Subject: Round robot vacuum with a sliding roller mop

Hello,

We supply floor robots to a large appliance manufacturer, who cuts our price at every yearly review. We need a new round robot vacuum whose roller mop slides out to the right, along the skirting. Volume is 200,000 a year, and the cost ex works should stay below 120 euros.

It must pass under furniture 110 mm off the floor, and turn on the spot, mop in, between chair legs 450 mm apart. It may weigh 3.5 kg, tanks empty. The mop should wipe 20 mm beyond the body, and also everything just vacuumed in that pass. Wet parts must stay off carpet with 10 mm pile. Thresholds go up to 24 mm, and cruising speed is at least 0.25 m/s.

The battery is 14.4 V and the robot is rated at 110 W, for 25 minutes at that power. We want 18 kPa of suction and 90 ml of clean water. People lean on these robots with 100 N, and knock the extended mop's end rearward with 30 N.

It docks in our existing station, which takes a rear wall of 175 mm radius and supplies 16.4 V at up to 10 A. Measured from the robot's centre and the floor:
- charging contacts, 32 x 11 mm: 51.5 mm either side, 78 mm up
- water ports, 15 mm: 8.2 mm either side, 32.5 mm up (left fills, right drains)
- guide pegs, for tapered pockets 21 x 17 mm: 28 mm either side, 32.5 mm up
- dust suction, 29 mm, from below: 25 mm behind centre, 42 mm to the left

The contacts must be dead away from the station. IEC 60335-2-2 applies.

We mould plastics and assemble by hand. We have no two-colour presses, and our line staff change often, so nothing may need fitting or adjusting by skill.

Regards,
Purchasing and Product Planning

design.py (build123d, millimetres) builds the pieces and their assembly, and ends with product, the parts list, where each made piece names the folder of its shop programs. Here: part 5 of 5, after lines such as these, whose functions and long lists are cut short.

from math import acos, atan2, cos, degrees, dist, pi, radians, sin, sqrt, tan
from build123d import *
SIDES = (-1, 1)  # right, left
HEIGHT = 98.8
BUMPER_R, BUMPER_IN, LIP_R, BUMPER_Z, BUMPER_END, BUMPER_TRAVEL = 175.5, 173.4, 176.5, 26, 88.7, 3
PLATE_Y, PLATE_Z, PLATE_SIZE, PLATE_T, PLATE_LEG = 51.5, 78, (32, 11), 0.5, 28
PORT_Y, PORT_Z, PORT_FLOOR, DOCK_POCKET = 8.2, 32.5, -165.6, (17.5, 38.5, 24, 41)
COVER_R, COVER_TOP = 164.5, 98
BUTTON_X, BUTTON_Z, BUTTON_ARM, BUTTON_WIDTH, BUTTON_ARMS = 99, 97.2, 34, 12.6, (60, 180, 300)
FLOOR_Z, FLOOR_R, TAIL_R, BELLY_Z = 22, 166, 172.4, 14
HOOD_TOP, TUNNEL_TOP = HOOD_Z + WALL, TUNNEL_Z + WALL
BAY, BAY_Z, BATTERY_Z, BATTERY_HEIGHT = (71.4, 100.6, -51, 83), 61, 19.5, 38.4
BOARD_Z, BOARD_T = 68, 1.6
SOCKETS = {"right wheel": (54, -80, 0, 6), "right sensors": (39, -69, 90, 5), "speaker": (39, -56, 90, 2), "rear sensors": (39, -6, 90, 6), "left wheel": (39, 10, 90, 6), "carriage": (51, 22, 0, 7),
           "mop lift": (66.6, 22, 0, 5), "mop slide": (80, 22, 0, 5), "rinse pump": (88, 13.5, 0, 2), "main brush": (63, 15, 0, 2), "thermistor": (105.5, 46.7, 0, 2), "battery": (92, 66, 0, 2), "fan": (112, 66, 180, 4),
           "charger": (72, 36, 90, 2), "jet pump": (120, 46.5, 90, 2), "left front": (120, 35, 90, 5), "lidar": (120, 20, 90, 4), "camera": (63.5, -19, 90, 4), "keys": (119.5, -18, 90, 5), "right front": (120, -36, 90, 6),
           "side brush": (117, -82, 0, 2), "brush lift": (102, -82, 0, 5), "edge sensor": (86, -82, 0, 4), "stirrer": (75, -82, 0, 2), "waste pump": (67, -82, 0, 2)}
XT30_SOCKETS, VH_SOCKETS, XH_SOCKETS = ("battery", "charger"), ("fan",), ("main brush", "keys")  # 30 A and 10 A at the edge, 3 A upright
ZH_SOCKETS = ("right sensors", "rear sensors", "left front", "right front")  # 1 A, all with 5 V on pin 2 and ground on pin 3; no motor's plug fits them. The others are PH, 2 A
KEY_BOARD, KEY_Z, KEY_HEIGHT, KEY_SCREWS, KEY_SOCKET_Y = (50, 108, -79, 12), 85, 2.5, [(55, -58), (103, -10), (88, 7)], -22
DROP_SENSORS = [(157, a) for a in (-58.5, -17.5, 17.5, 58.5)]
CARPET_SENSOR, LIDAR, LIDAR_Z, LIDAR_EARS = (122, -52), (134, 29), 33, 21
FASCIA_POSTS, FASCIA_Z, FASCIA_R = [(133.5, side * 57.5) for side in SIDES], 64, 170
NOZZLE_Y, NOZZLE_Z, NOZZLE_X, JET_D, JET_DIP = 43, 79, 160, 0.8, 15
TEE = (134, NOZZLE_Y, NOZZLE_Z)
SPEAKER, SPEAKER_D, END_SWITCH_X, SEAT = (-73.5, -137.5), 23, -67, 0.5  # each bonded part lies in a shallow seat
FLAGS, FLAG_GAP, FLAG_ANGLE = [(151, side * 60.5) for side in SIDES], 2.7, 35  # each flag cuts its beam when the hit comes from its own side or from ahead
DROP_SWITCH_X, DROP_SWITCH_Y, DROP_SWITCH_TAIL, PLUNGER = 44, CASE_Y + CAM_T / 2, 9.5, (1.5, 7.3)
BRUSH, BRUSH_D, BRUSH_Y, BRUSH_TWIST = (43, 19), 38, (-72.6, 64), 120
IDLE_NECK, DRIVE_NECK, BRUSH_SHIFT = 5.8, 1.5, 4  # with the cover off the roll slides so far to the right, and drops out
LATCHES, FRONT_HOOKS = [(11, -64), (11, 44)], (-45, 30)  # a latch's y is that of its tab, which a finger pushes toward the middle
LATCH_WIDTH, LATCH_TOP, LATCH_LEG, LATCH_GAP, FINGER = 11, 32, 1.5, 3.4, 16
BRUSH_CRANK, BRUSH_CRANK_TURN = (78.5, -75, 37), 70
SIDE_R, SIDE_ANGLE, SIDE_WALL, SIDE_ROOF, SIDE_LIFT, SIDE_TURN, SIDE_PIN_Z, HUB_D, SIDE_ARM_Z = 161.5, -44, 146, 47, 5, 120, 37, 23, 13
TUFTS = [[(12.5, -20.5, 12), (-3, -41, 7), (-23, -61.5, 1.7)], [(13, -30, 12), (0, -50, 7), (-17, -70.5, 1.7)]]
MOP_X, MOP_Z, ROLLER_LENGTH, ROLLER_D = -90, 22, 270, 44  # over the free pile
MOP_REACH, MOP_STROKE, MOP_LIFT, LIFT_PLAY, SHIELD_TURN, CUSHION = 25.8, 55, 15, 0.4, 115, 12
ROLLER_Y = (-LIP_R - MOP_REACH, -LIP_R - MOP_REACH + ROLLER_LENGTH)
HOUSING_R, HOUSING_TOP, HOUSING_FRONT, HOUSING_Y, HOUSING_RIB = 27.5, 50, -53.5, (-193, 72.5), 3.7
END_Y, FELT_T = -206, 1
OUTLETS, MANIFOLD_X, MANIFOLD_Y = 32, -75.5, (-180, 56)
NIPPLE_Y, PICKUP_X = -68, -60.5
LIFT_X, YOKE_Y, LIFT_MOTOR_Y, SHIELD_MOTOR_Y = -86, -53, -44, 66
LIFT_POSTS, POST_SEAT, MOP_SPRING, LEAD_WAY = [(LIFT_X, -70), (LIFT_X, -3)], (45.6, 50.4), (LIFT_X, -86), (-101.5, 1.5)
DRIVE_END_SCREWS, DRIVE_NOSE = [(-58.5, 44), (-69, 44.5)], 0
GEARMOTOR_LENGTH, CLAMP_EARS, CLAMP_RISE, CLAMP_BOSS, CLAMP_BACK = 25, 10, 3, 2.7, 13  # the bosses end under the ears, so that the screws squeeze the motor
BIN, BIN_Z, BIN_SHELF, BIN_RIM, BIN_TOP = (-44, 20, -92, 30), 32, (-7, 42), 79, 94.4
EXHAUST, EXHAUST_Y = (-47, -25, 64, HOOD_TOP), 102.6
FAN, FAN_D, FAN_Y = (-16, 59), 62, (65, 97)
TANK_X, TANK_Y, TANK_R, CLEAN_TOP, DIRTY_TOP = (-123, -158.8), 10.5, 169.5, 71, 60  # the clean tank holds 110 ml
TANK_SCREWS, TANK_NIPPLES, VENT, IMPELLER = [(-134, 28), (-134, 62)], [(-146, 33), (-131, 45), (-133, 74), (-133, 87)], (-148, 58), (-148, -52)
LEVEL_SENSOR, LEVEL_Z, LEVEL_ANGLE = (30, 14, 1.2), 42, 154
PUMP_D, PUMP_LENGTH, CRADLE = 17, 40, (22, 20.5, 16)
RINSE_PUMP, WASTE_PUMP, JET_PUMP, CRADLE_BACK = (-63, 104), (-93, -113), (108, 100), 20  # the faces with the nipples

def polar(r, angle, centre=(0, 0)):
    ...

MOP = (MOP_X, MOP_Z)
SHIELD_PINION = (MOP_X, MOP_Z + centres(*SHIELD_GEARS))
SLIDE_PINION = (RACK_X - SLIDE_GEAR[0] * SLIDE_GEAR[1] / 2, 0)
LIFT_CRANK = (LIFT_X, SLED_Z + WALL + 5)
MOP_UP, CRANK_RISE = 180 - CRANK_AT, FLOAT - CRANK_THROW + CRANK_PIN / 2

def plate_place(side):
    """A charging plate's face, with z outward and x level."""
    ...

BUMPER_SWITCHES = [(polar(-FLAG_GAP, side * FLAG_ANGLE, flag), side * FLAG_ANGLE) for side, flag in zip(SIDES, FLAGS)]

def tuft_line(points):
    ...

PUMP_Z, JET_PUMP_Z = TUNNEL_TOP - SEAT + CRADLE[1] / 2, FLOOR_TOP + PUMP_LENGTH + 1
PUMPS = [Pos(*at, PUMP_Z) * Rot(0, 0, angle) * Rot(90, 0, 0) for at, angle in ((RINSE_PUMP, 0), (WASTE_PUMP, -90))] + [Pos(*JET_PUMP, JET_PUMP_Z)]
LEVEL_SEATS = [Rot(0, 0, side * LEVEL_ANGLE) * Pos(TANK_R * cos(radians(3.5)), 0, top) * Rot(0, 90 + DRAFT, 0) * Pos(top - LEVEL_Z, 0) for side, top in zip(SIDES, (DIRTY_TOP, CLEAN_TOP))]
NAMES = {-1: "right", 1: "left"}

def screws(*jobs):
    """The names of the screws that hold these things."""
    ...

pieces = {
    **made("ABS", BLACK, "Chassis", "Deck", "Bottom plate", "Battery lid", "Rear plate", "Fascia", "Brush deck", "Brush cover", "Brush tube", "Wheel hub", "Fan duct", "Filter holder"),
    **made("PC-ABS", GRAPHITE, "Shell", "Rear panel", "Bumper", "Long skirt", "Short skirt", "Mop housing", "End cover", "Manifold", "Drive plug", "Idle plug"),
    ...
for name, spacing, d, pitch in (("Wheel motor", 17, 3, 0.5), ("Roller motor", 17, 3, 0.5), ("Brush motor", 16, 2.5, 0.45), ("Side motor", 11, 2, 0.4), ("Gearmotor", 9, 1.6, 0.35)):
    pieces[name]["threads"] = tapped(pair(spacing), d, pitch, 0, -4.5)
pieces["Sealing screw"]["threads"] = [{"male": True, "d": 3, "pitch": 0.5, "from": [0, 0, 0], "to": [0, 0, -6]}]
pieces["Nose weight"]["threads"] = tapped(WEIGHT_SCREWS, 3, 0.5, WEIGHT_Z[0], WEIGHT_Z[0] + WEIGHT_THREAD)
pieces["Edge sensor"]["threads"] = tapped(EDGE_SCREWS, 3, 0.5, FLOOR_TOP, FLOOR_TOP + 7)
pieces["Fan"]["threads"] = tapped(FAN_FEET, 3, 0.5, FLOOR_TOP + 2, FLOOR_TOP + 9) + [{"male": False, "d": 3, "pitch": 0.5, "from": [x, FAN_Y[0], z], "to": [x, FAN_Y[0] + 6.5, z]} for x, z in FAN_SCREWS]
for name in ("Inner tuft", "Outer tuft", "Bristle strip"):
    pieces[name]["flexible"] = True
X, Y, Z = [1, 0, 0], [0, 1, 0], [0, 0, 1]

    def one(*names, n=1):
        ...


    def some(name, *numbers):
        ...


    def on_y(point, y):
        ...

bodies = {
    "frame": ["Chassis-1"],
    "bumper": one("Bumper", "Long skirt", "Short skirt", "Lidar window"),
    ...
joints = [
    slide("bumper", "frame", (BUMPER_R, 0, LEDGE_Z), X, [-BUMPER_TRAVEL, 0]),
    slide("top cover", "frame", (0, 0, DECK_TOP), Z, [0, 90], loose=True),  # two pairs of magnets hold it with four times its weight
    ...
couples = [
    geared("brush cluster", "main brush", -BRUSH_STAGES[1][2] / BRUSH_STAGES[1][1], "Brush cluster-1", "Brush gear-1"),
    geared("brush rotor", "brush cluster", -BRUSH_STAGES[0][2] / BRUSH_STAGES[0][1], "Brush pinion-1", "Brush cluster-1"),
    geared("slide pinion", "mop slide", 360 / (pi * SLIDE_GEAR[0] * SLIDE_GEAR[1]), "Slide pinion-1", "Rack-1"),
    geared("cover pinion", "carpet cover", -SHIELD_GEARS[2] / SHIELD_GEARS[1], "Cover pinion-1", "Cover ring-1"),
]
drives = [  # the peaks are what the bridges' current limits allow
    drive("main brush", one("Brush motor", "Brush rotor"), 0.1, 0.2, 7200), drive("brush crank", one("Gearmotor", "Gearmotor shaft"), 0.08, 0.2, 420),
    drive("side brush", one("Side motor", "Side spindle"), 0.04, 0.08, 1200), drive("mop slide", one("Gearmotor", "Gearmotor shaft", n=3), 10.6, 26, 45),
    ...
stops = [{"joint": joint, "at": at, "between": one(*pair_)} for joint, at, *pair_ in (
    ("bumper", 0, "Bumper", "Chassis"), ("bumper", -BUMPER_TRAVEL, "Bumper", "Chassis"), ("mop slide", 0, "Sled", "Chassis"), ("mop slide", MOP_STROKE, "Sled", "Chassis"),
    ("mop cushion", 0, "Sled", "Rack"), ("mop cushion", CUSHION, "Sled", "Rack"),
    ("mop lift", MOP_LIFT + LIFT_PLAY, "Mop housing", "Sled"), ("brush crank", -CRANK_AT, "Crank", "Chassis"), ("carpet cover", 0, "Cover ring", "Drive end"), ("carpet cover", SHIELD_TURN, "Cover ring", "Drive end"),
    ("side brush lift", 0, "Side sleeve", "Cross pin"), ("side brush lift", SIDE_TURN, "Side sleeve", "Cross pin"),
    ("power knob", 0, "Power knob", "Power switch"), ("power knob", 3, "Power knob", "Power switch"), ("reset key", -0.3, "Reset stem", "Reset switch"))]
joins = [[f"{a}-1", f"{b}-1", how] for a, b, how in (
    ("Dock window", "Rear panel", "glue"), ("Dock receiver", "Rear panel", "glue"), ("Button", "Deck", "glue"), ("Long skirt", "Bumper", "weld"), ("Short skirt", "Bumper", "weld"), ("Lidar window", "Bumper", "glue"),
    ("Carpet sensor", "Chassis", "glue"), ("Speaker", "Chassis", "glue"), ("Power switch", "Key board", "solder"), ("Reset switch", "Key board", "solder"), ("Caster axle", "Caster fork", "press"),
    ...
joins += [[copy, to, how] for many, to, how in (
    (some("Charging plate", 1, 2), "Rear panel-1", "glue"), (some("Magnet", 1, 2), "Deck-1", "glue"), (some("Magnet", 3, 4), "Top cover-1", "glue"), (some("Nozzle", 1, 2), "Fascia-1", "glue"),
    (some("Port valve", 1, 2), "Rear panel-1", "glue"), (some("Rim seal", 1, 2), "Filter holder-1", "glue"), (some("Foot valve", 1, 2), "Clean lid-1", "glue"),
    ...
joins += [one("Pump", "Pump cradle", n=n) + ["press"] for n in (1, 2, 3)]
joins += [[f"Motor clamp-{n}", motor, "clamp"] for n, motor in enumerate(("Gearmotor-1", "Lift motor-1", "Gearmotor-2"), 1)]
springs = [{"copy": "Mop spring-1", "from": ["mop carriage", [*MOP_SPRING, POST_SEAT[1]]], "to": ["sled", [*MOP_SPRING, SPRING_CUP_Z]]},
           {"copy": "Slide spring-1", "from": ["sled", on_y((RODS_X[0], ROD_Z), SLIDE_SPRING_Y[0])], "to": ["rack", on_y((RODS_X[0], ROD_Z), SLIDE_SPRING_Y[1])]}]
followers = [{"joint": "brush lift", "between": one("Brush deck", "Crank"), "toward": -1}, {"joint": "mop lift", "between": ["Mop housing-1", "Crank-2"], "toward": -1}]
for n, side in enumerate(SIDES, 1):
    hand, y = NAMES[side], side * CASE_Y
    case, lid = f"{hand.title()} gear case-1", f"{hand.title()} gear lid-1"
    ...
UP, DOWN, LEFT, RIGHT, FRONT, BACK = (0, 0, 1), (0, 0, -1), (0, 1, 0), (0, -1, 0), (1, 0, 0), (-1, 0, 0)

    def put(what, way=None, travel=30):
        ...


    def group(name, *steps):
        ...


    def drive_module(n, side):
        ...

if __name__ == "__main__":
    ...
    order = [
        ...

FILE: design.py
        *drive_module(1, -1), *drive_module(2, 1), put(screws("pivot blocks"), DOWN),
        put(some("Wheel spring", 1, 2), UP),  # each is stretched, and hooked into its eye and over its peg
        *(put(one("Drop switch", "Drop plunger", n=n), UP) for n in (1, 2)),
        # main brush
        group("brush roll", put("Brush tube"), put("Brush sleeve", LEFT, 150), *(put(strip, LEFT, 150) | {"lead": (BRUSH_Y[0] - BRUSH_Y[1]) * 360 / BRUSH_TWIST, "at": on_y(BRUSH, 0)} for strip in some("Bristle strip", 1, 2)),
              put("Idle plug", RIGHT), put("Drive plug", LEFT), put(one("Brush bearing inner", "Brush bearing outer"), RIGHT), put(one("Brush bearing inner", "Brush bearing outer", n=2), LEFT)),
        group("brush gearbox", put("Brush case"), put("Gear pin-5", LEFT), put(one("Brush motor", "Brush rotor"), RIGHT), put(screws("brush motor"), LEFT)),
        group("brush cover", put("Brush cover"), put("Floor blade", DOWN)),
        group("brush deck", put("Brush deck"), put("Boot", UP), put("@brush gearbox", LEFT, 140), put(screws("brush case"), LEFT),
              put("Brush gear", LEFT), put("Brush cluster", LEFT), put("Brush pinion", LEFT), put("Brush case lid", LEFT), put(screws("brush lid"), LEFT)),
        put("@brush deck", DOWN, 80),
        group("brush lifter", put(one("Gearmotor", "Gearmotor shaft")), put("Crank", BACK)), {"put": ["@brush lifter"], "path": [[7, 0, 0], [0, 0, 70]]}, put("Motor clamp", UP, 70), put(screws("brush lifter"), UP, 70),
        # side brush
        put(one("Side motor", "Side spindle"), UP, 60), put(screws("side motor"), DOWN, 45), put("Side sleeve", DOWN, 40), put("Cross pin", (*polar(1, SIDE_TURN / 2 - 180), 0), 9),
        group("side brush", put("Side hub"), *(put(name, tuple(tuft_line(points).tangent_at(0)), 10) for name, points in zip(("Inner tuft", "Outer tuft"), TUFTS))),
        # mop
        put(one("Gearmotor", "Gearmotor shaft", n=3), DOWN, 65), put(screws("slide motor"), UP),
        group("sled", put("Sled"), put("Rack", BACK), put("Slide spring", UP), put(some("Guide rod", 1, 2), LEFT, 180)), put("@sled", UP, 40), put("Slide pinion", UP),
        group("drive end", put("Drive end"), put(one("Roller motor", "Roller shaft"), LEFT, 90), put(screws("roller motor"), RIGHT), put("Shaft seal", RIGHT), put("Coupling", RIGHT), put("Grommet", LEFT),
              put("Cover ring", RIGHT, 95)),
        group("roller", put("Roller tube"), put("Roller socket", LEFT, 90), put("Roller bush", LEFT), put("Roller plug", RIGHT), {"put": ["Roller pile-1"], "in_place": "wound"}, put(one("Roller bearing outer", "Roller bearing inner"), RIGHT)),
        group("end cover", put("End cover"), put("Roller button", RIGHT), put("Felt", RIGHT)),
        group("cover motor", put(one("Gearmotor", "Gearmotor shaft", n=2)), put("Cover pinion", LEFT)),
        group("carriage", put("Mop housing"), put(some("Lift post", 1, 2), DOWN, 70), put("Manifold", DOWN, 45), put("Scraper", DOWN), put(screws("scraper"), DOWN), put("Drip tray", DOWN), put("@drive end", LEFT, 95), put(screws("drive end"), LEFT),
              put("Carpet cover", RIGHT, 280), put("@roller", RIGHT, 280), put("@end cover", RIGHT), put("@cover motor", UP), put("Motor clamp-3", UP), put(screws("cover motor"), UP), put("Mop spring", UP)),
        put("@carriage", DOWN, 70),
        group("mop lifter", put(one("Lift motor", "Lift shaft")), put("Crank-2", RIGHT)), {"put": ["@mop lifter"], "path": [[0, 6.5, 0], [0, 0, 30]]}, put("Motor clamp-2", UP), put(screws("mop lifter"), UP),
        # water and air
        group("clean lid", put("Clean lid"), put(some("Foot valve", 1, 2), DOWN), put("Vent", UP)),
        group("clean tank", put("Clean tank"), put("@clean lid", UP, 60), put("Level sensor-2", BACK)),
        group("dirty lid", put("Dirty lid"), put("Float valve", DOWN), put("Stirrer washer", UP), put(one("Stirrer motor", "Stirrer shaft"), UP, 45), put(screws("stirrer"), UP), put("Impeller", DOWN)),
        group("dirty box", put("Dirty box"), put("@dirty lid", UP, 45), put("Level sensor-1", BACK)),
        put("@clean tank", UP, 70), put("@dirty box", UP, 70), group("rear plate", put("Rear plate"), put("Rear roller", UP)), put("@rear plate", DOWN), put(screws("tanks"), DOWN),
        *(step for n, way in ((1, LEFT), (2, FRONT), (3, UP)) for step in (group(f"pump {n}", put(f"Pump cradle-{n}"), put(f"Pump-{n}", way, 45)), put(f"@pump {n}", UP, 70))),
        group("fan", put(one("Fan", "Fan rotor")), put("Fan duct", RIGHT), put(screws("duct"), RIGHT), put("Outlet gasket", RIGHT), put(one("Fan buffer", "Exhaust sleeve"), LEFT), put("Muffler", LEFT)),
        put("Fan pad", UP, 70), put("@fan", UP, 75), put(screws("fan"), DOWN),
        put("Bottom plate", DOWN), put(screws("bottom plate"), DOWN),
        # sensors, boards and covers
        put(one("Lidar", "Lidar head"), UP, 65), put(screws("lidar"), UP, 65), put("Edge sensor", UP, 70), put(screws("edge sensor"), DOWN),
        group("fascia", put("Fascia"), put(some("Nozzle", 1, 2), FRONT), put("Camera", UP), put(screws("camera"), UP), put(some("Bumper switch", 1, 2) + ["Hose tee-1"], UP)), put("@fascia", UP, 40), put(screws("fascia"), UP),
        put("Main board", UP), put(screws("main board"), UP),
        group("rear panel", put("Rear panel"), put("Dock window", BACK), *(put(f"Charging plate-{n}", tuple(Plane(plate_place(side)).z_dir)) for n, side in enumerate(SIDES, 1)), put("Dock receiver", FRONT),
              put(some("Port valve", 1, 2), BACK)),
        group("shell", put("Shell"), put("@rear panel", DOWN, 75), put(screws("panel"), DOWN, 70)), put("@shell", UP, 80),
        group("bumper", put("Bumper"), put("Lidar window", FRONT), put(one("Long skirt", "Short skirt"), DOWN)), {"put": ["@bumper"], "path": [[0, 0, 2.4], [190, 0, 0]]},
        group("keys", put("Key board"), put(one("Power switch", "Power knob"), UP), put(one("Reset switch", "Reset stem"), UP)),
        group("deck", put("Deck"), put(some("Magnet", 1, 2) + ["Button-1"], UP), put("@keys", DOWN), put(screws("key board"), DOWN)), put("@deck", UP), put(screws("deck"), UP),
        put("Battery", DOWN, 65), put("Battery lid", DOWN), put(screws("battery lid"), DOWN),
        {"put": ["@brush roll"], "path": [[0, -BRUSH_SHIFT, 0], [0, 0, -45]]}, put("@brush cover", DOWN, 40), put("@side brush", DOWN, 40), put(screws("side brush"), DOWN),
        group("filter holder", put("Filter holder"), put("Rim seal-1", DOWN), put(["Rim seal-2", "Filter seal-1"], UP)),
        group("bin", put("Bin"), put("Flap", LEFT), put("Flap plate", LEFT), put("@filter holder", UP), put("Filter", UP), put("Bin lid", UP, 40)), put("@bin", UP, 70),
        group("top cover", put("Top cover"), put(some("Magnet", 3, 4), DOWN)), put("@top cover", UP),
    ]

    # ============================================================ wiring and hoses
    # Rails: VBAT 14.4 V 15 A from the battery, through its protection board, an XT30 plug, the 15 A fuse and a shunt; it would carry 12 A with everything at work and the fan flat out.
    # The controller reads the shunt and the rail's voltage, and turns the fan down whenever the total passes 110 W. +5V 2 A from a step-down converter that the power switch enables; +3V3 0.8 A from +5V.
    # With the power switch off the controller is dead, the robot doesn't charge, and every driver's input is pulled low.
    # Each module has a plug of its own; sensors that share a socket's supply pins are spliced behind the plug
    # Load                                  driver or input                            socket and cable
    # battery, and its thermistor           shunt; an analogue input                   battery, 2 x 1.5 mm2; thermistor
    # fan, 7 A                              its own driver, PWM and tacho              fan, 2 x 1.0 + 2 x 0.14 mm2
    # wheel motors, limited to 0.95 A       a DRV8871 each                             right wheel, left wheel, with two Hall channels each
    # brush motor, limited to 2.2 A         DRV8870, whose shunt reports a jam         main brush (3 A), 2 x 0.34 mm2
    # side brush, limited to 0.36 A         DRV8870, whose shunt reports a jam         side brush
    # roller, limited to 1.8 A              DRV8870, whose shunt reports a jam         carriage
    # carpet cover, limited to 0.24 A       DRV8871                                    carriage, with its Hall sensor
    # brush lift and mop slide, to 0.24 A   a DRV8871 each                             brush lift, mop slide, with a Hall sensor each
    # mop lift, limited to 0.125 A          DRV8871                                    mop lift, with its Hall sensor
    # three pumps and the stirrer, 0.3 A    a MOSFET, diode and 0.5 A fuse each        rinse pump, jet pump, waste pump, stirrer
    # speaker                               class D amplifier                          speaker
    # lidar, camera, edge sensor            +5V, and a serial port or USB each         lidar, camera, edge sensor
    # drop, carpet and bumper sensors       +5V and an input each                      left front, right front
    # level sensors, end and drop switches  +5V and an input each                      rear sensors, right sensors
    # dock receiver                         +5V and an input                           rear sensors
    # start key, reset key, power switch    two inputs, converter's enable             keys
    # No motor has a brake: the gearing and a shorted bridge hold each axis.

    def ways(leave, points, enter):
        places = [Vector(point[:3]) for point in points]
        return [way.normalized() for way in (Vector(leave), *((b - a).normalized() + (c - b).normalized() for a, b, c in zip(places, places[1:], places[2:])), Vector(enter))]

    def run(d, finish, leave, points, enter, shifts=None):
        """A cable through points (x, y, z), each on the frame unless a fourth word names its body."""
        stations = zip(points, shifts or [Vector()] * len(points), ways(leave, points, enter))
        return {"d": d, "finish": finish, "through": [[(*point, "frame")[3], list(Vector(point[:3]) + shift), list(way)] for point, shift, way in stations]}

    def mouth(socket):
        """The pitch of a socket's pins, the height at which its wires leave, and their way."""
        angle, top = SOCKETS[socket][2], BOARD_Z + BOARD_T
        if socket in XT30_SOCKETS:
            return -5 if socket == "battery" else 5, top + 2.6, (*polar(1, angle + 90), 0)
        if socket in VH_SOCKETS:
            return 3.96, top + 4, (*polar(1, angle - 90), 0)
        if socket in ZH_SOCKETS:
            return 1.5, top + 5.6, UP
        return (2.5, top + 7, UP) if socket in XH_SOCKETS else (2, top + 6, UP)

    def lead(socket, pins, d, *points, enter, thin=()):
        """A wire from each of a socket's pins: they run as a round bundle, and end in a row. thin: the signal pins of a power lead."""
        (x, y, angle, count), (pitch, height, leave) = SOCKETS[socket], mouth(socket)
        sizes = [0.8 if pin in thin else d for pin in pins]
        radius = sum(sizes) / len(pins) / 2 / sin(pi / len(pins)) if len(pins) > 1 else 0
        across, row = Vector(polar(1, angle)), Vector(X) if enter in (UP, DOWN) else Vector(enter).cross(Vector(Z)).normalized()
        middle = (sum(pins) / len(pins) - (count + 1) / 2) * pitch
        colours = ["red", "yellow", "black", "white"] if thin else ["black"] if pins == (1,) else ["red", "black", "yellow", "white", "blue", "green"]
        points, wires = [(*polar(middle, angle, (x, y)), height), *points], []
        for k, (pin, size, colour) in enumerate(zip(pins, sizes, colours)):
            shifts, aside = [across * ((pin - (count + 1) / 2) * pitch - middle)], across
            u, v = polar(radius, 180 + 360 * k / len(pins))
            for way in ways(leave, points, enter)[1:-1]:
                aside = (aside - way * aside.dot(way)).normalized()
                shifts.append(aside * u + way.cross(aside) * v)
            wires.append(run(size, f"{colour} rubber", leave, points, enter, shifts + [row * (sorted(pins).index(pin) - (len(pins) - 1) / 2) * (d + 0.45)]))
        return wires

    def hose(leave, *points, enter):
        return run(4, "#d8dcdc rubber", leave, points, enter)

    def nipple(pump, side):
        return tuple((PUMPS[pump] * Pos(side * 4.5, 0, 4)).position)

    def lane(y, z=89):
        """A straight way back over the left hood and the guard, under the deck."""
        return (12, y, z), (-45, y, z), (-90, y, z)

    def rolling(z, gap):
        """A loop that rolls along the tunnel's roof as the sled moves, and ends over the sled's slot."""
        x, y = LEAD_WAY
        return (-119, 66, z), (-119, y - 8, z), (-110.3, y - 17, z, "sled"), (x + gap, y - 8, z, "sled")

    CARRIAGE, TAIL, PACK_TOP = "mop carriage", GEARMOTOR_LENGTH + 3.5, BATTERY_Z + BATTERY_HEIGHT
    legs = [tuple((plate_place(side) * Pos(0, (PLATE_SIZE[1] - PLATE_T) / 2, -4)).position) for side in SIDES]
    levels = [tuple((seat * Pos(-LEVEL_SENSOR[0] / 2, 0, LEVEL_SENSOR[2])).position) for seat in LEVEL_SEATS]
    bumps = [(*polar(6.5, angle - side * 90, at), FASCIA_Z + 3) for side, (at, angle) in zip(SIDES, BUMPER_SWITCHES)]
    fill, _, rinse, jet = ((x, y, CLEAN_TOP + 6) for x, y in TANK_NIPPLES)
    drain, waste, vacuum = ((x, -y, DIRTY_TOP + 6) for x, y in TANK_NIPPLES[:3])
    cables = [
        # the battery's leads have a loop of slack, so that the pack comes down out of its bay to be unplugged
        *lead("battery", (2, 1), 2.6, (92, 78, 72.5), (98, 90, 75), (94, 104, 76), (81, 100, 76), (83, 86, 74), (90, 77.5, PACK_TOP), enter=DOWN),
        *lead("thermistor", (1, 2), 0.8, (104, 53, 85), (101, 72, 80), (103, 92, 79), (94, 108, 79), (78, 101, 79), (81, 85, 77), (96.5, 77.5, 68), (96.5, 77.5, PACK_TOP), enter=DOWN),
        *lead("fan", (4, 3, 1, 2), 2, (109, 78, 76), (92, 83, 85), (66, 82, 85), (40, 79, 83), (20, 84, 80), (4, 91, 82), (-8, 91, 70.5), enter=DOWN, thin=[2, 3]),
        *lead("charger", (2,), 2.6, (63, 41, 76), (61, 58, 84), (58, 86, 89.5), (38, 104, 89.5), *lane(103.6, 89.4), (-112, 93, 87), (-123, 70, 89), (-146, 54, 86), legs[1], enter=BACK),
        *lead("charger", (1,), 2.6, (60, 36, 76), (63, 58, 86.5), (61, 87, 90), (40, 106.5, 89.5), *lane(106.3, 89.4), (-111, 98, 88.6), (-125, 78, 84.5), (-128, 58, 86), (-138, 30, 84), (-138, -10, 83.5), (-148, -42, 86), legs[0], enter=BACK),
        *lead("right wheel", (4, 3, 2, 1, 5, 6), 0.9, (56, -88, 83), (57, -95.2, 69, "right arm"), enter=DOWN),
        *lead("left wheel", (4, 3, 2, 1, 5, 6), 0.9, (39, 21, 83), (40, 60, 83), (47, 86, 84), (57, 95.2, 69, "left arm"), enter=DOWN),
        *lead("main brush", (1, 2), 1.4, (60, 18, 84), (55, 27.5, 80), (53, 31, 62, "brush deck"), enter=DOWN),
        *lead("brush lift", (2, 3, 1, 4, 5), 0.8, (104, -89, 82), (109, -95, 72), (117, -84, 50), (116, -76, 39.5), (BRUSH_CRANK[0] + TAIL, *BRUSH_CRANK[1:]), enter=BACK),
        *lead("side brush", (1, 2), 1, (117, -91, 86), (116, -104.2, 83), enter=RIGHT),
        *lead("edge sensor", (1, 2, 3, 4), 0.8, (85, -92, 83.5), (81, -135, 74), (70, -152.8, 70), enter=BACK),
        # to the mop: over the guard, round a rolling loop, and down through the sled
        *(wire for pins, d, y, gap, end, way in (
            ((1, 2), 1.2, 92.5, -0.8, [(-106, 24, 47, CARRIAGE), (-107, 50, 45.8, CARRIAGE), (-106, 72, 46, CARRIAGE), (-99, 83, 37, CARRIAGE), (MOP_X, 77.5, 30.6, CARRIAGE), (MOP_X, 69, 30, CARRIAGE), (MOP_X, DRIVE_NOSE + 54, 29, CARRIAGE)], RIGHT),
            ((4, 5, 3, 6, 7), 0.8, 95.3, 0.8, [(-96, 22, 52.8, CARRIAGE), (MOP_X, SHIELD_MOTOR_Y - TAIL, SHIELD_PINION[1], CARRIAGE)], LEFT))
          for wire in lead("carriage", pins, d, (y - 46, 32, 86.5), (y - 52, 72, 88), (y - 64, y - 3, 89), *lane(y), (-113, y - 9, 86.5), *rolling(y - 9, gap),
                           (LEAD_WAY[0] + gap, LEAD_WAY[1] + gap, 76, "sled"), (LEAD_WAY[0] + gap, LEAD_WAY[1] + 7 + gap, 53.5, CARRIAGE), *end, enter=way)),
        *lead("mop lift", (2, 3, 1, 4, 5), 0.8, (63, 32, 87), (49, 74, 88.5), (34, 95, 89), *lane(98), (-114, 88, 88), *rolling(88.6, 0)[:2], (-113, -22, 88.6, "sled"), (-97, -22, 89, "sled"),
              (LIFT_X, LIFT_MOTOR_Y + TAIL - 1.7, LIFT_CRANK[1] + 4.5, "sled"), enter=DOWN),
        *lead("mop slide", (2, 3, 1, 4, 5), 0.8, (74, 32, 87.5), (54, 76, 89), (36, 98, 89), *lane(100.8), (-110, 94, 87.6), (-123.5, 66, 80), (-126, 26, 77.5), (-138, 8, 73), (-140, 1, 54), (SLIDE_PINION[0] - 5, 0, 44), enter=FRONT),
        *lead("rinse pump", (1, 2), 1, (85, 24, 87), (77, 84, 90), (72, 106, 90), (40, 117, 89.5), (-41, 122, 89), (-55, 131, 91.3), (RINSE_PUMP[0], RINSE_PUMP[1] + PUMP_LENGTH - 4, PUMP_Z + PUMP_D / 2), enter=(-1, 3, -2)),
        # to the sensors at the back and the sides
        *lead("rear sensors", (2, 3, 4), 0.8, (37, 4, 86), (30, 40, 84), (22, 78, 82), (4, 95, 86), (-20, 95, 87.6), (-52, 93, 88), (-63, 88, 86), (-65, 83, 74), (-67, 76.5, 71), enter=RIGHT),
        *lead("rear sensors", (2, 3, 1), 0.8, (36, 0, 88), (29, 44, 89), (23, 80, 89), *lane(87.5, 90.4), (-113, 79, 91), (-128, 58, 90), (-151, 17, 80), (-168.6, 8, 75), enter=BACK),
        *lead("rear sensors", (2, 3, 5), 0.8, (38, 2, 86.5), (31, 44, 88), (25, 82, 89), *lane(89.8, 90.4), (-115, 83, 91), (-138, 80, 86), (-153.2, 75, 76), levels[1], enter=DOWN),
        *lead("rear sensors", (6, 3), 0.8, (41, 8, 86.5), (36, 50, 90.5), (44, 96, 91.3), (DROP_SWITCH_X, DROP_SWITCH_Y - DROP_SWITCH_TAIL, 89), enter=LEFT),
        *lead("right sensors", (1, 3), 0.8, (40, -80, 86), (43, -104, 89), (DROP_SWITCH_X, DROP_SWITCH_TAIL - DROP_SWITCH_Y, 89), enter=RIGHT),
        *lead("right sensors", (2, 3, 4), 0.8, (35, -78, 88), (21, -101, 89), (-20, -104, 89), (-52, -101.5, 89), (-72, -99, 86), (-80, -98, 76), (-71, -96, 71), enter=FRONT),
        *lead("right sensors", (2, 3, 5), 0.8, (37, -77, 87), (23, -103, 90.5), (-20, -106.5, 90.5), (-66, -103.5, 91.2), (-94, -97, 90), (-112, -92, 86), (-143, -80, 76), (-153.2, -75, 64), levels[0], enter=DOWN),
        *lead("speaker", (2, 1), 0.9, (42, -68, 88), (30, -104, 90), (-10, -117, 89), (-50, -123, 89.5), (-70, -131, 86), (SPEAKER[0], SPEAKER[1] + 3, TUNNEL_TOP - SEAT + 6), enter=DOWN),
        *lead("stirrer", (1, 2), 0.9, (68, -88, 88), (34, -105, 90.5), (-20, -109, 90), (-66, -106, 91.2), (-98, -98, 90), (-136, -70, 89.5), (-148, -54, 82), enter=DOWN),
        *lead("waste pump", (1, 2), 1, (60, -90, 89), (34, -110, 89), (-2, -114, 89), (-46, -113, 90.5), (WASTE_PUMP[0] + PUMP_LENGTH - 4, WASTE_PUMP[1], PUMP_Z + PUMP_D / 2), enter=(-3, 0, -2)),
        # to the front
        *lead("jet pump", (1, 2), 1, (120, 58, 82), (124, 72, 70), (122, 88, 52), (114, 94, 46), enter=(-1, 1, 0)),
        *lead("lidar", (1, 2, 3, 4), 0.8, (126, 14, 82), (128, 7, 74.5), (123, 4, 54), (129, 12.2, 43), enter=LEFT),
        *lead("camera", (1, 2, 3, 4), 0.8, (69, -15, 81), (90, -4, 79), (125, 0, 79), (142, 0, 80), enter=FRONT),
        # the keys' lead lies in a loop of 140 mm, so that it is plugged with the deck held a hand's breadth up
        *lead("keys", (1, 5, 2, 3, 4), 0.8, (123, -24, 86), (127, -48, 89), (127, -64, 89), (117, -77, 89.5), (111.5, -64, 89.5), (119, -46, 90), (121, -30, 90), (116, KEY_SOCKET_Y - 1, 89), (KEY_BOARD[1], KEY_SOCKET_Y, KEY_Z + BOARD_T + 2), enter=BACK),
        *(cable for side, socket, cliff, at, (r, angle) in zip(SIDES, ("right front", "left front"), (6, 1), bumps, DROP_SENSORS[1:3]) for cable in (
            *lead(socket, (2, 3, 4), 0.8, (126, side * 36, 83), (138, side * 33.5, 76), (148, side * 40, 71), (150.5, side * 46, 67.5), at, enter=(*polar(1, side * (FLAG_ANGLE + 90)), 0)),
            *lead(socket, (2, 3, cliff), 0.8, (123, side * 40, 81), (124.8, side * 46, 70), (127, side * 48, 60.5), (141, side * 52, 55), (146, side * 60, 38), (*polar(6.5, angle + side * 90, polar(r, angle)), FLOOR_Z + 6.5), enter=(0, -side, 0)))),
        *lead("right front", (2, 3, 1), 0.8, (122, -54, 82), (126, -72, 74), (124, -88, 66), (92, -116, 58), (*polar(*DROP_SENSORS[0]), FLOOR_Z + 9), enter=DOWN),
        *lead("left front", (2, 3, 5), 0.8, (123, 54, 82), (126, 72, 73), (122, 108, 58), (96, 126, 48), (*polar(*DROP_SENSORS[3]), FLOOR_Z + 9), enter=DOWN),
        *lead("right front", (2, 3, 5), 0.8, (124, -40, 80), (126, -48, 72), (123.5, -55.5, 54), (CARPET_SENSOR[0], CARPET_SENSOR[1] - 3.5, BELLY_Z + 15), enter=DOWN),
        # Silicone hoses 2.5 x 4, stretched over their nipples. The station fills the clean tank through the left port, whose valve opens inward, and the vent keeps the tank at the room's pressure.
        # The waste pump draws a vacuum in the dirty box, which lifts the strained water from the drip tray; the station drains and flushes the box through the right port, whose valve opens outward.
        # The controller stops wetting when the clean tank's sensor reads empty or the dirty box's reads full; the float valve guards the pump beyond that.
        # Both hoses to the carriage lie in a rolling loop.
        hose(FRONT, (-159, PORT_Y, PORT_Z), (-144, 8, 46), (-146, 5, 74), (-147, 19, 90), fill, enter=DOWN),
        hose(UP, rinse, (-122, 78, 89), (-100, 80.5, 88.6), (-80, 81, 89), (-69, 89, 86.6), nipple(0, -1), enter=LEFT),
        hose(RIGHT, nipple(0, 1), (-52.5, 78, 85), (-52, 52, 88.5), (-52, 20, 88.5), (-52, -62, 88.5, "sled"), (-52, -78, 88.5, "sled"), (-63.7, -90, 88.5, "sled"), (MANIFOLD_X, -79, 88, "sled"), (MANIFOLD_X, NIPPLE_Y, 76, "sled"),
             (MANIFOLD_X, NIPPLE_Y, HOUSING_TOP + 5, CARRIAGE), enter=DOWN),
        hose(UP, (PICKUP_X, NIPPLE_Y, HOUSING_TOP + 5, CARRIAGE), (PICKUP_X, NIPPLE_Y, 76, "sled"), (-61, -56, 88, "sled"), (-61, -42, 88.5, "sled"), (-62, -4, 88.5, "sled"), (-72, 50, 88.5), (-92, 62, 88.5), (-111, 46, 90.3), (-124, -20, 84), waste, enter=DOWN),
        hose(UP, vacuum, (-129, -82, 79), (-120, -96, 81), (-111, -102, 81), nipple(1, -1), enter=FRONT),
        hose(UP, drain, (-148, -20, 79), (-145, -5, 66.5), (-143, -7, 47.5), (-159, -PORT_Y, PORT_Z), enter=BACK),
        hose(UP, jet, (-123, 91, 87.5), (-104, 100, 89.9), *lane(111.5, 90)[1::-1], (60, 112, 89), (90, 104, 85), nipple(2, -1), enter=DOWN),
        hose(UP, nipple(2, 1), (117, 86, 85), (127, 66, 82), (TEE[0], NOZZLE_Y + 7, NOZZLE_Z), enter=RIGHT),
        hose(FRONT, (TEE[0] + 7, NOZZLE_Y, NOZZLE_Z), (NOZZLE_X - 8, NOZZLE_Y, NOZZLE_Z), enter=FRONT),
        hose(RIGHT, (TEE[0], NOZZLE_Y - 7, NOZZLE_Z), (134, 10, 85), (134, -24, 85), (NOZZLE_X - 8, -NOZZLE_Y, NOZZLE_Z), enter=FRONT),
    ]
    product = {
        "name": "Robot vacuum with sliding roller mop", "yearly": 200000, "pieces": pieces, "bodies": bodies, "joins": joins, "joints": joints, "stops": stops, "couples": couples, "drives": drives, "springs": springs,
        "followers": followers, "tools": [{"on": "Roller tube-1", "at": on_y(MOP, sum(ROLLER_Y) / 2), "payload_kg": 0.1}],  # the water in the pile and the tray
        "bends": [["Bumper spring-1", "Bumper-1"], ["Boot-1", "Bin-1"], ["Inner tuft-1", "Brush cover-1"], ["Outer tuft-1", "Brush cover-1"]],
        "limbs": [{"name": "start key", "of": "Button-1", "box": [[BUTTON_X - 21, -45, KEY_Z], [BUTTON_X + 30, 45, HEIGHT + 1]], "at": [BUTTON_X - 21, 0, (BUTTON_Z + HEIGHT) / 2], "axis": Y, "range": [0, 1.7]},
                  *({"name": f"{NAMES[-way]} brush latch", "of": "Brush cover-1", "box": [[x - 5.5, min(y - 1.5 * way, y + 3 * way), 4], [x + 5.5, max(y - 1.5 * way, y + 3 * way), LATCH_TOP + 1]],
                     "at": [x, y + 3 * way, LATCH_TOP - LATCH_LEG / 2], "axis": [way, 0, 0], "range": [0, 6.5]} for (x, y), way in zip(LATCHES, (1, -1)))],
        "rolls": {"along": X, "wheels": [["right wheel", "Tyre-1"], ["left wheel", "Tyre-2"], ["caster wheel", "Caster wheel-1"]]},
        "cables": cables, "order": order,
        "show": [{"move": {"roll": 160, "main brush": 1440, "side brush": 720, "mop roller": 720, "lidar head": 1080, "fan": 2160, "impeller": 1440}, "seconds": 2, "steady": True},
                 {"move": {"mop cushion": CUSHION}, "seconds": 0.3},
                 {"move": {"mop cushion": 0, "mop slide": MOP_STROKE, "roll": 240, "mop roller": 1080, "side brush": 1080, "main brush": 2160}, "seconds": 1.2},
                 {"move": {"mop crank": MOP_UP, "brush crank": BRUSH_CRANK_TURN, "side brush lift": SIDE_TURN}, "seconds": 1.1}, {"move": {"carpet cover": SHIELD_TURN, "roll": 300}, "seconds": 0.8},
                 {"move": {"carpet cover": 0, "bumper": -BUMPER_TRAVEL}, "seconds": 0.6}, {"move": {"mop crank": 0, "brush crank": 0, "side brush lift": 0, "mop slide": 0, "bumper": 0}, "seconds": 1.2}],
        "spec": {"size": [351, None, HEIGHT], "grams": 3500, "volts": 14.4, "watts": 110,
                 # a hand that leans on the top, and a knock on the mop's end
                 # under a hand the top cover sags 0.8 and then rests on the bin, which stands on the chassis
                 "loads": [{"on": "Top cover-1", "newtons": 100, "way": list(DOWN), "at": [0, 0, COVER_TOP]}, {"on": "End cover-1", "newtons": 30, "way": list(BACK), "at": [HOUSING_FRONT, END_Y + 6, 35]}],
                 # from the floor to the filter, and from the filter to the fan's outlet
                 "flows": [{"of": "air", "in": [BRUSH[0] - 18, -20, 10], "out": [-25, -31, 60], "bore": 8}, {"of": "air", "in": [-12, -31, BIN_TOP - 7], "out": [sum(EXHAUST[:2]) / 2, FAN_Y[1] - 5, sum(EXHAUST[2:]) / 2], "bore": 8}]},
    }
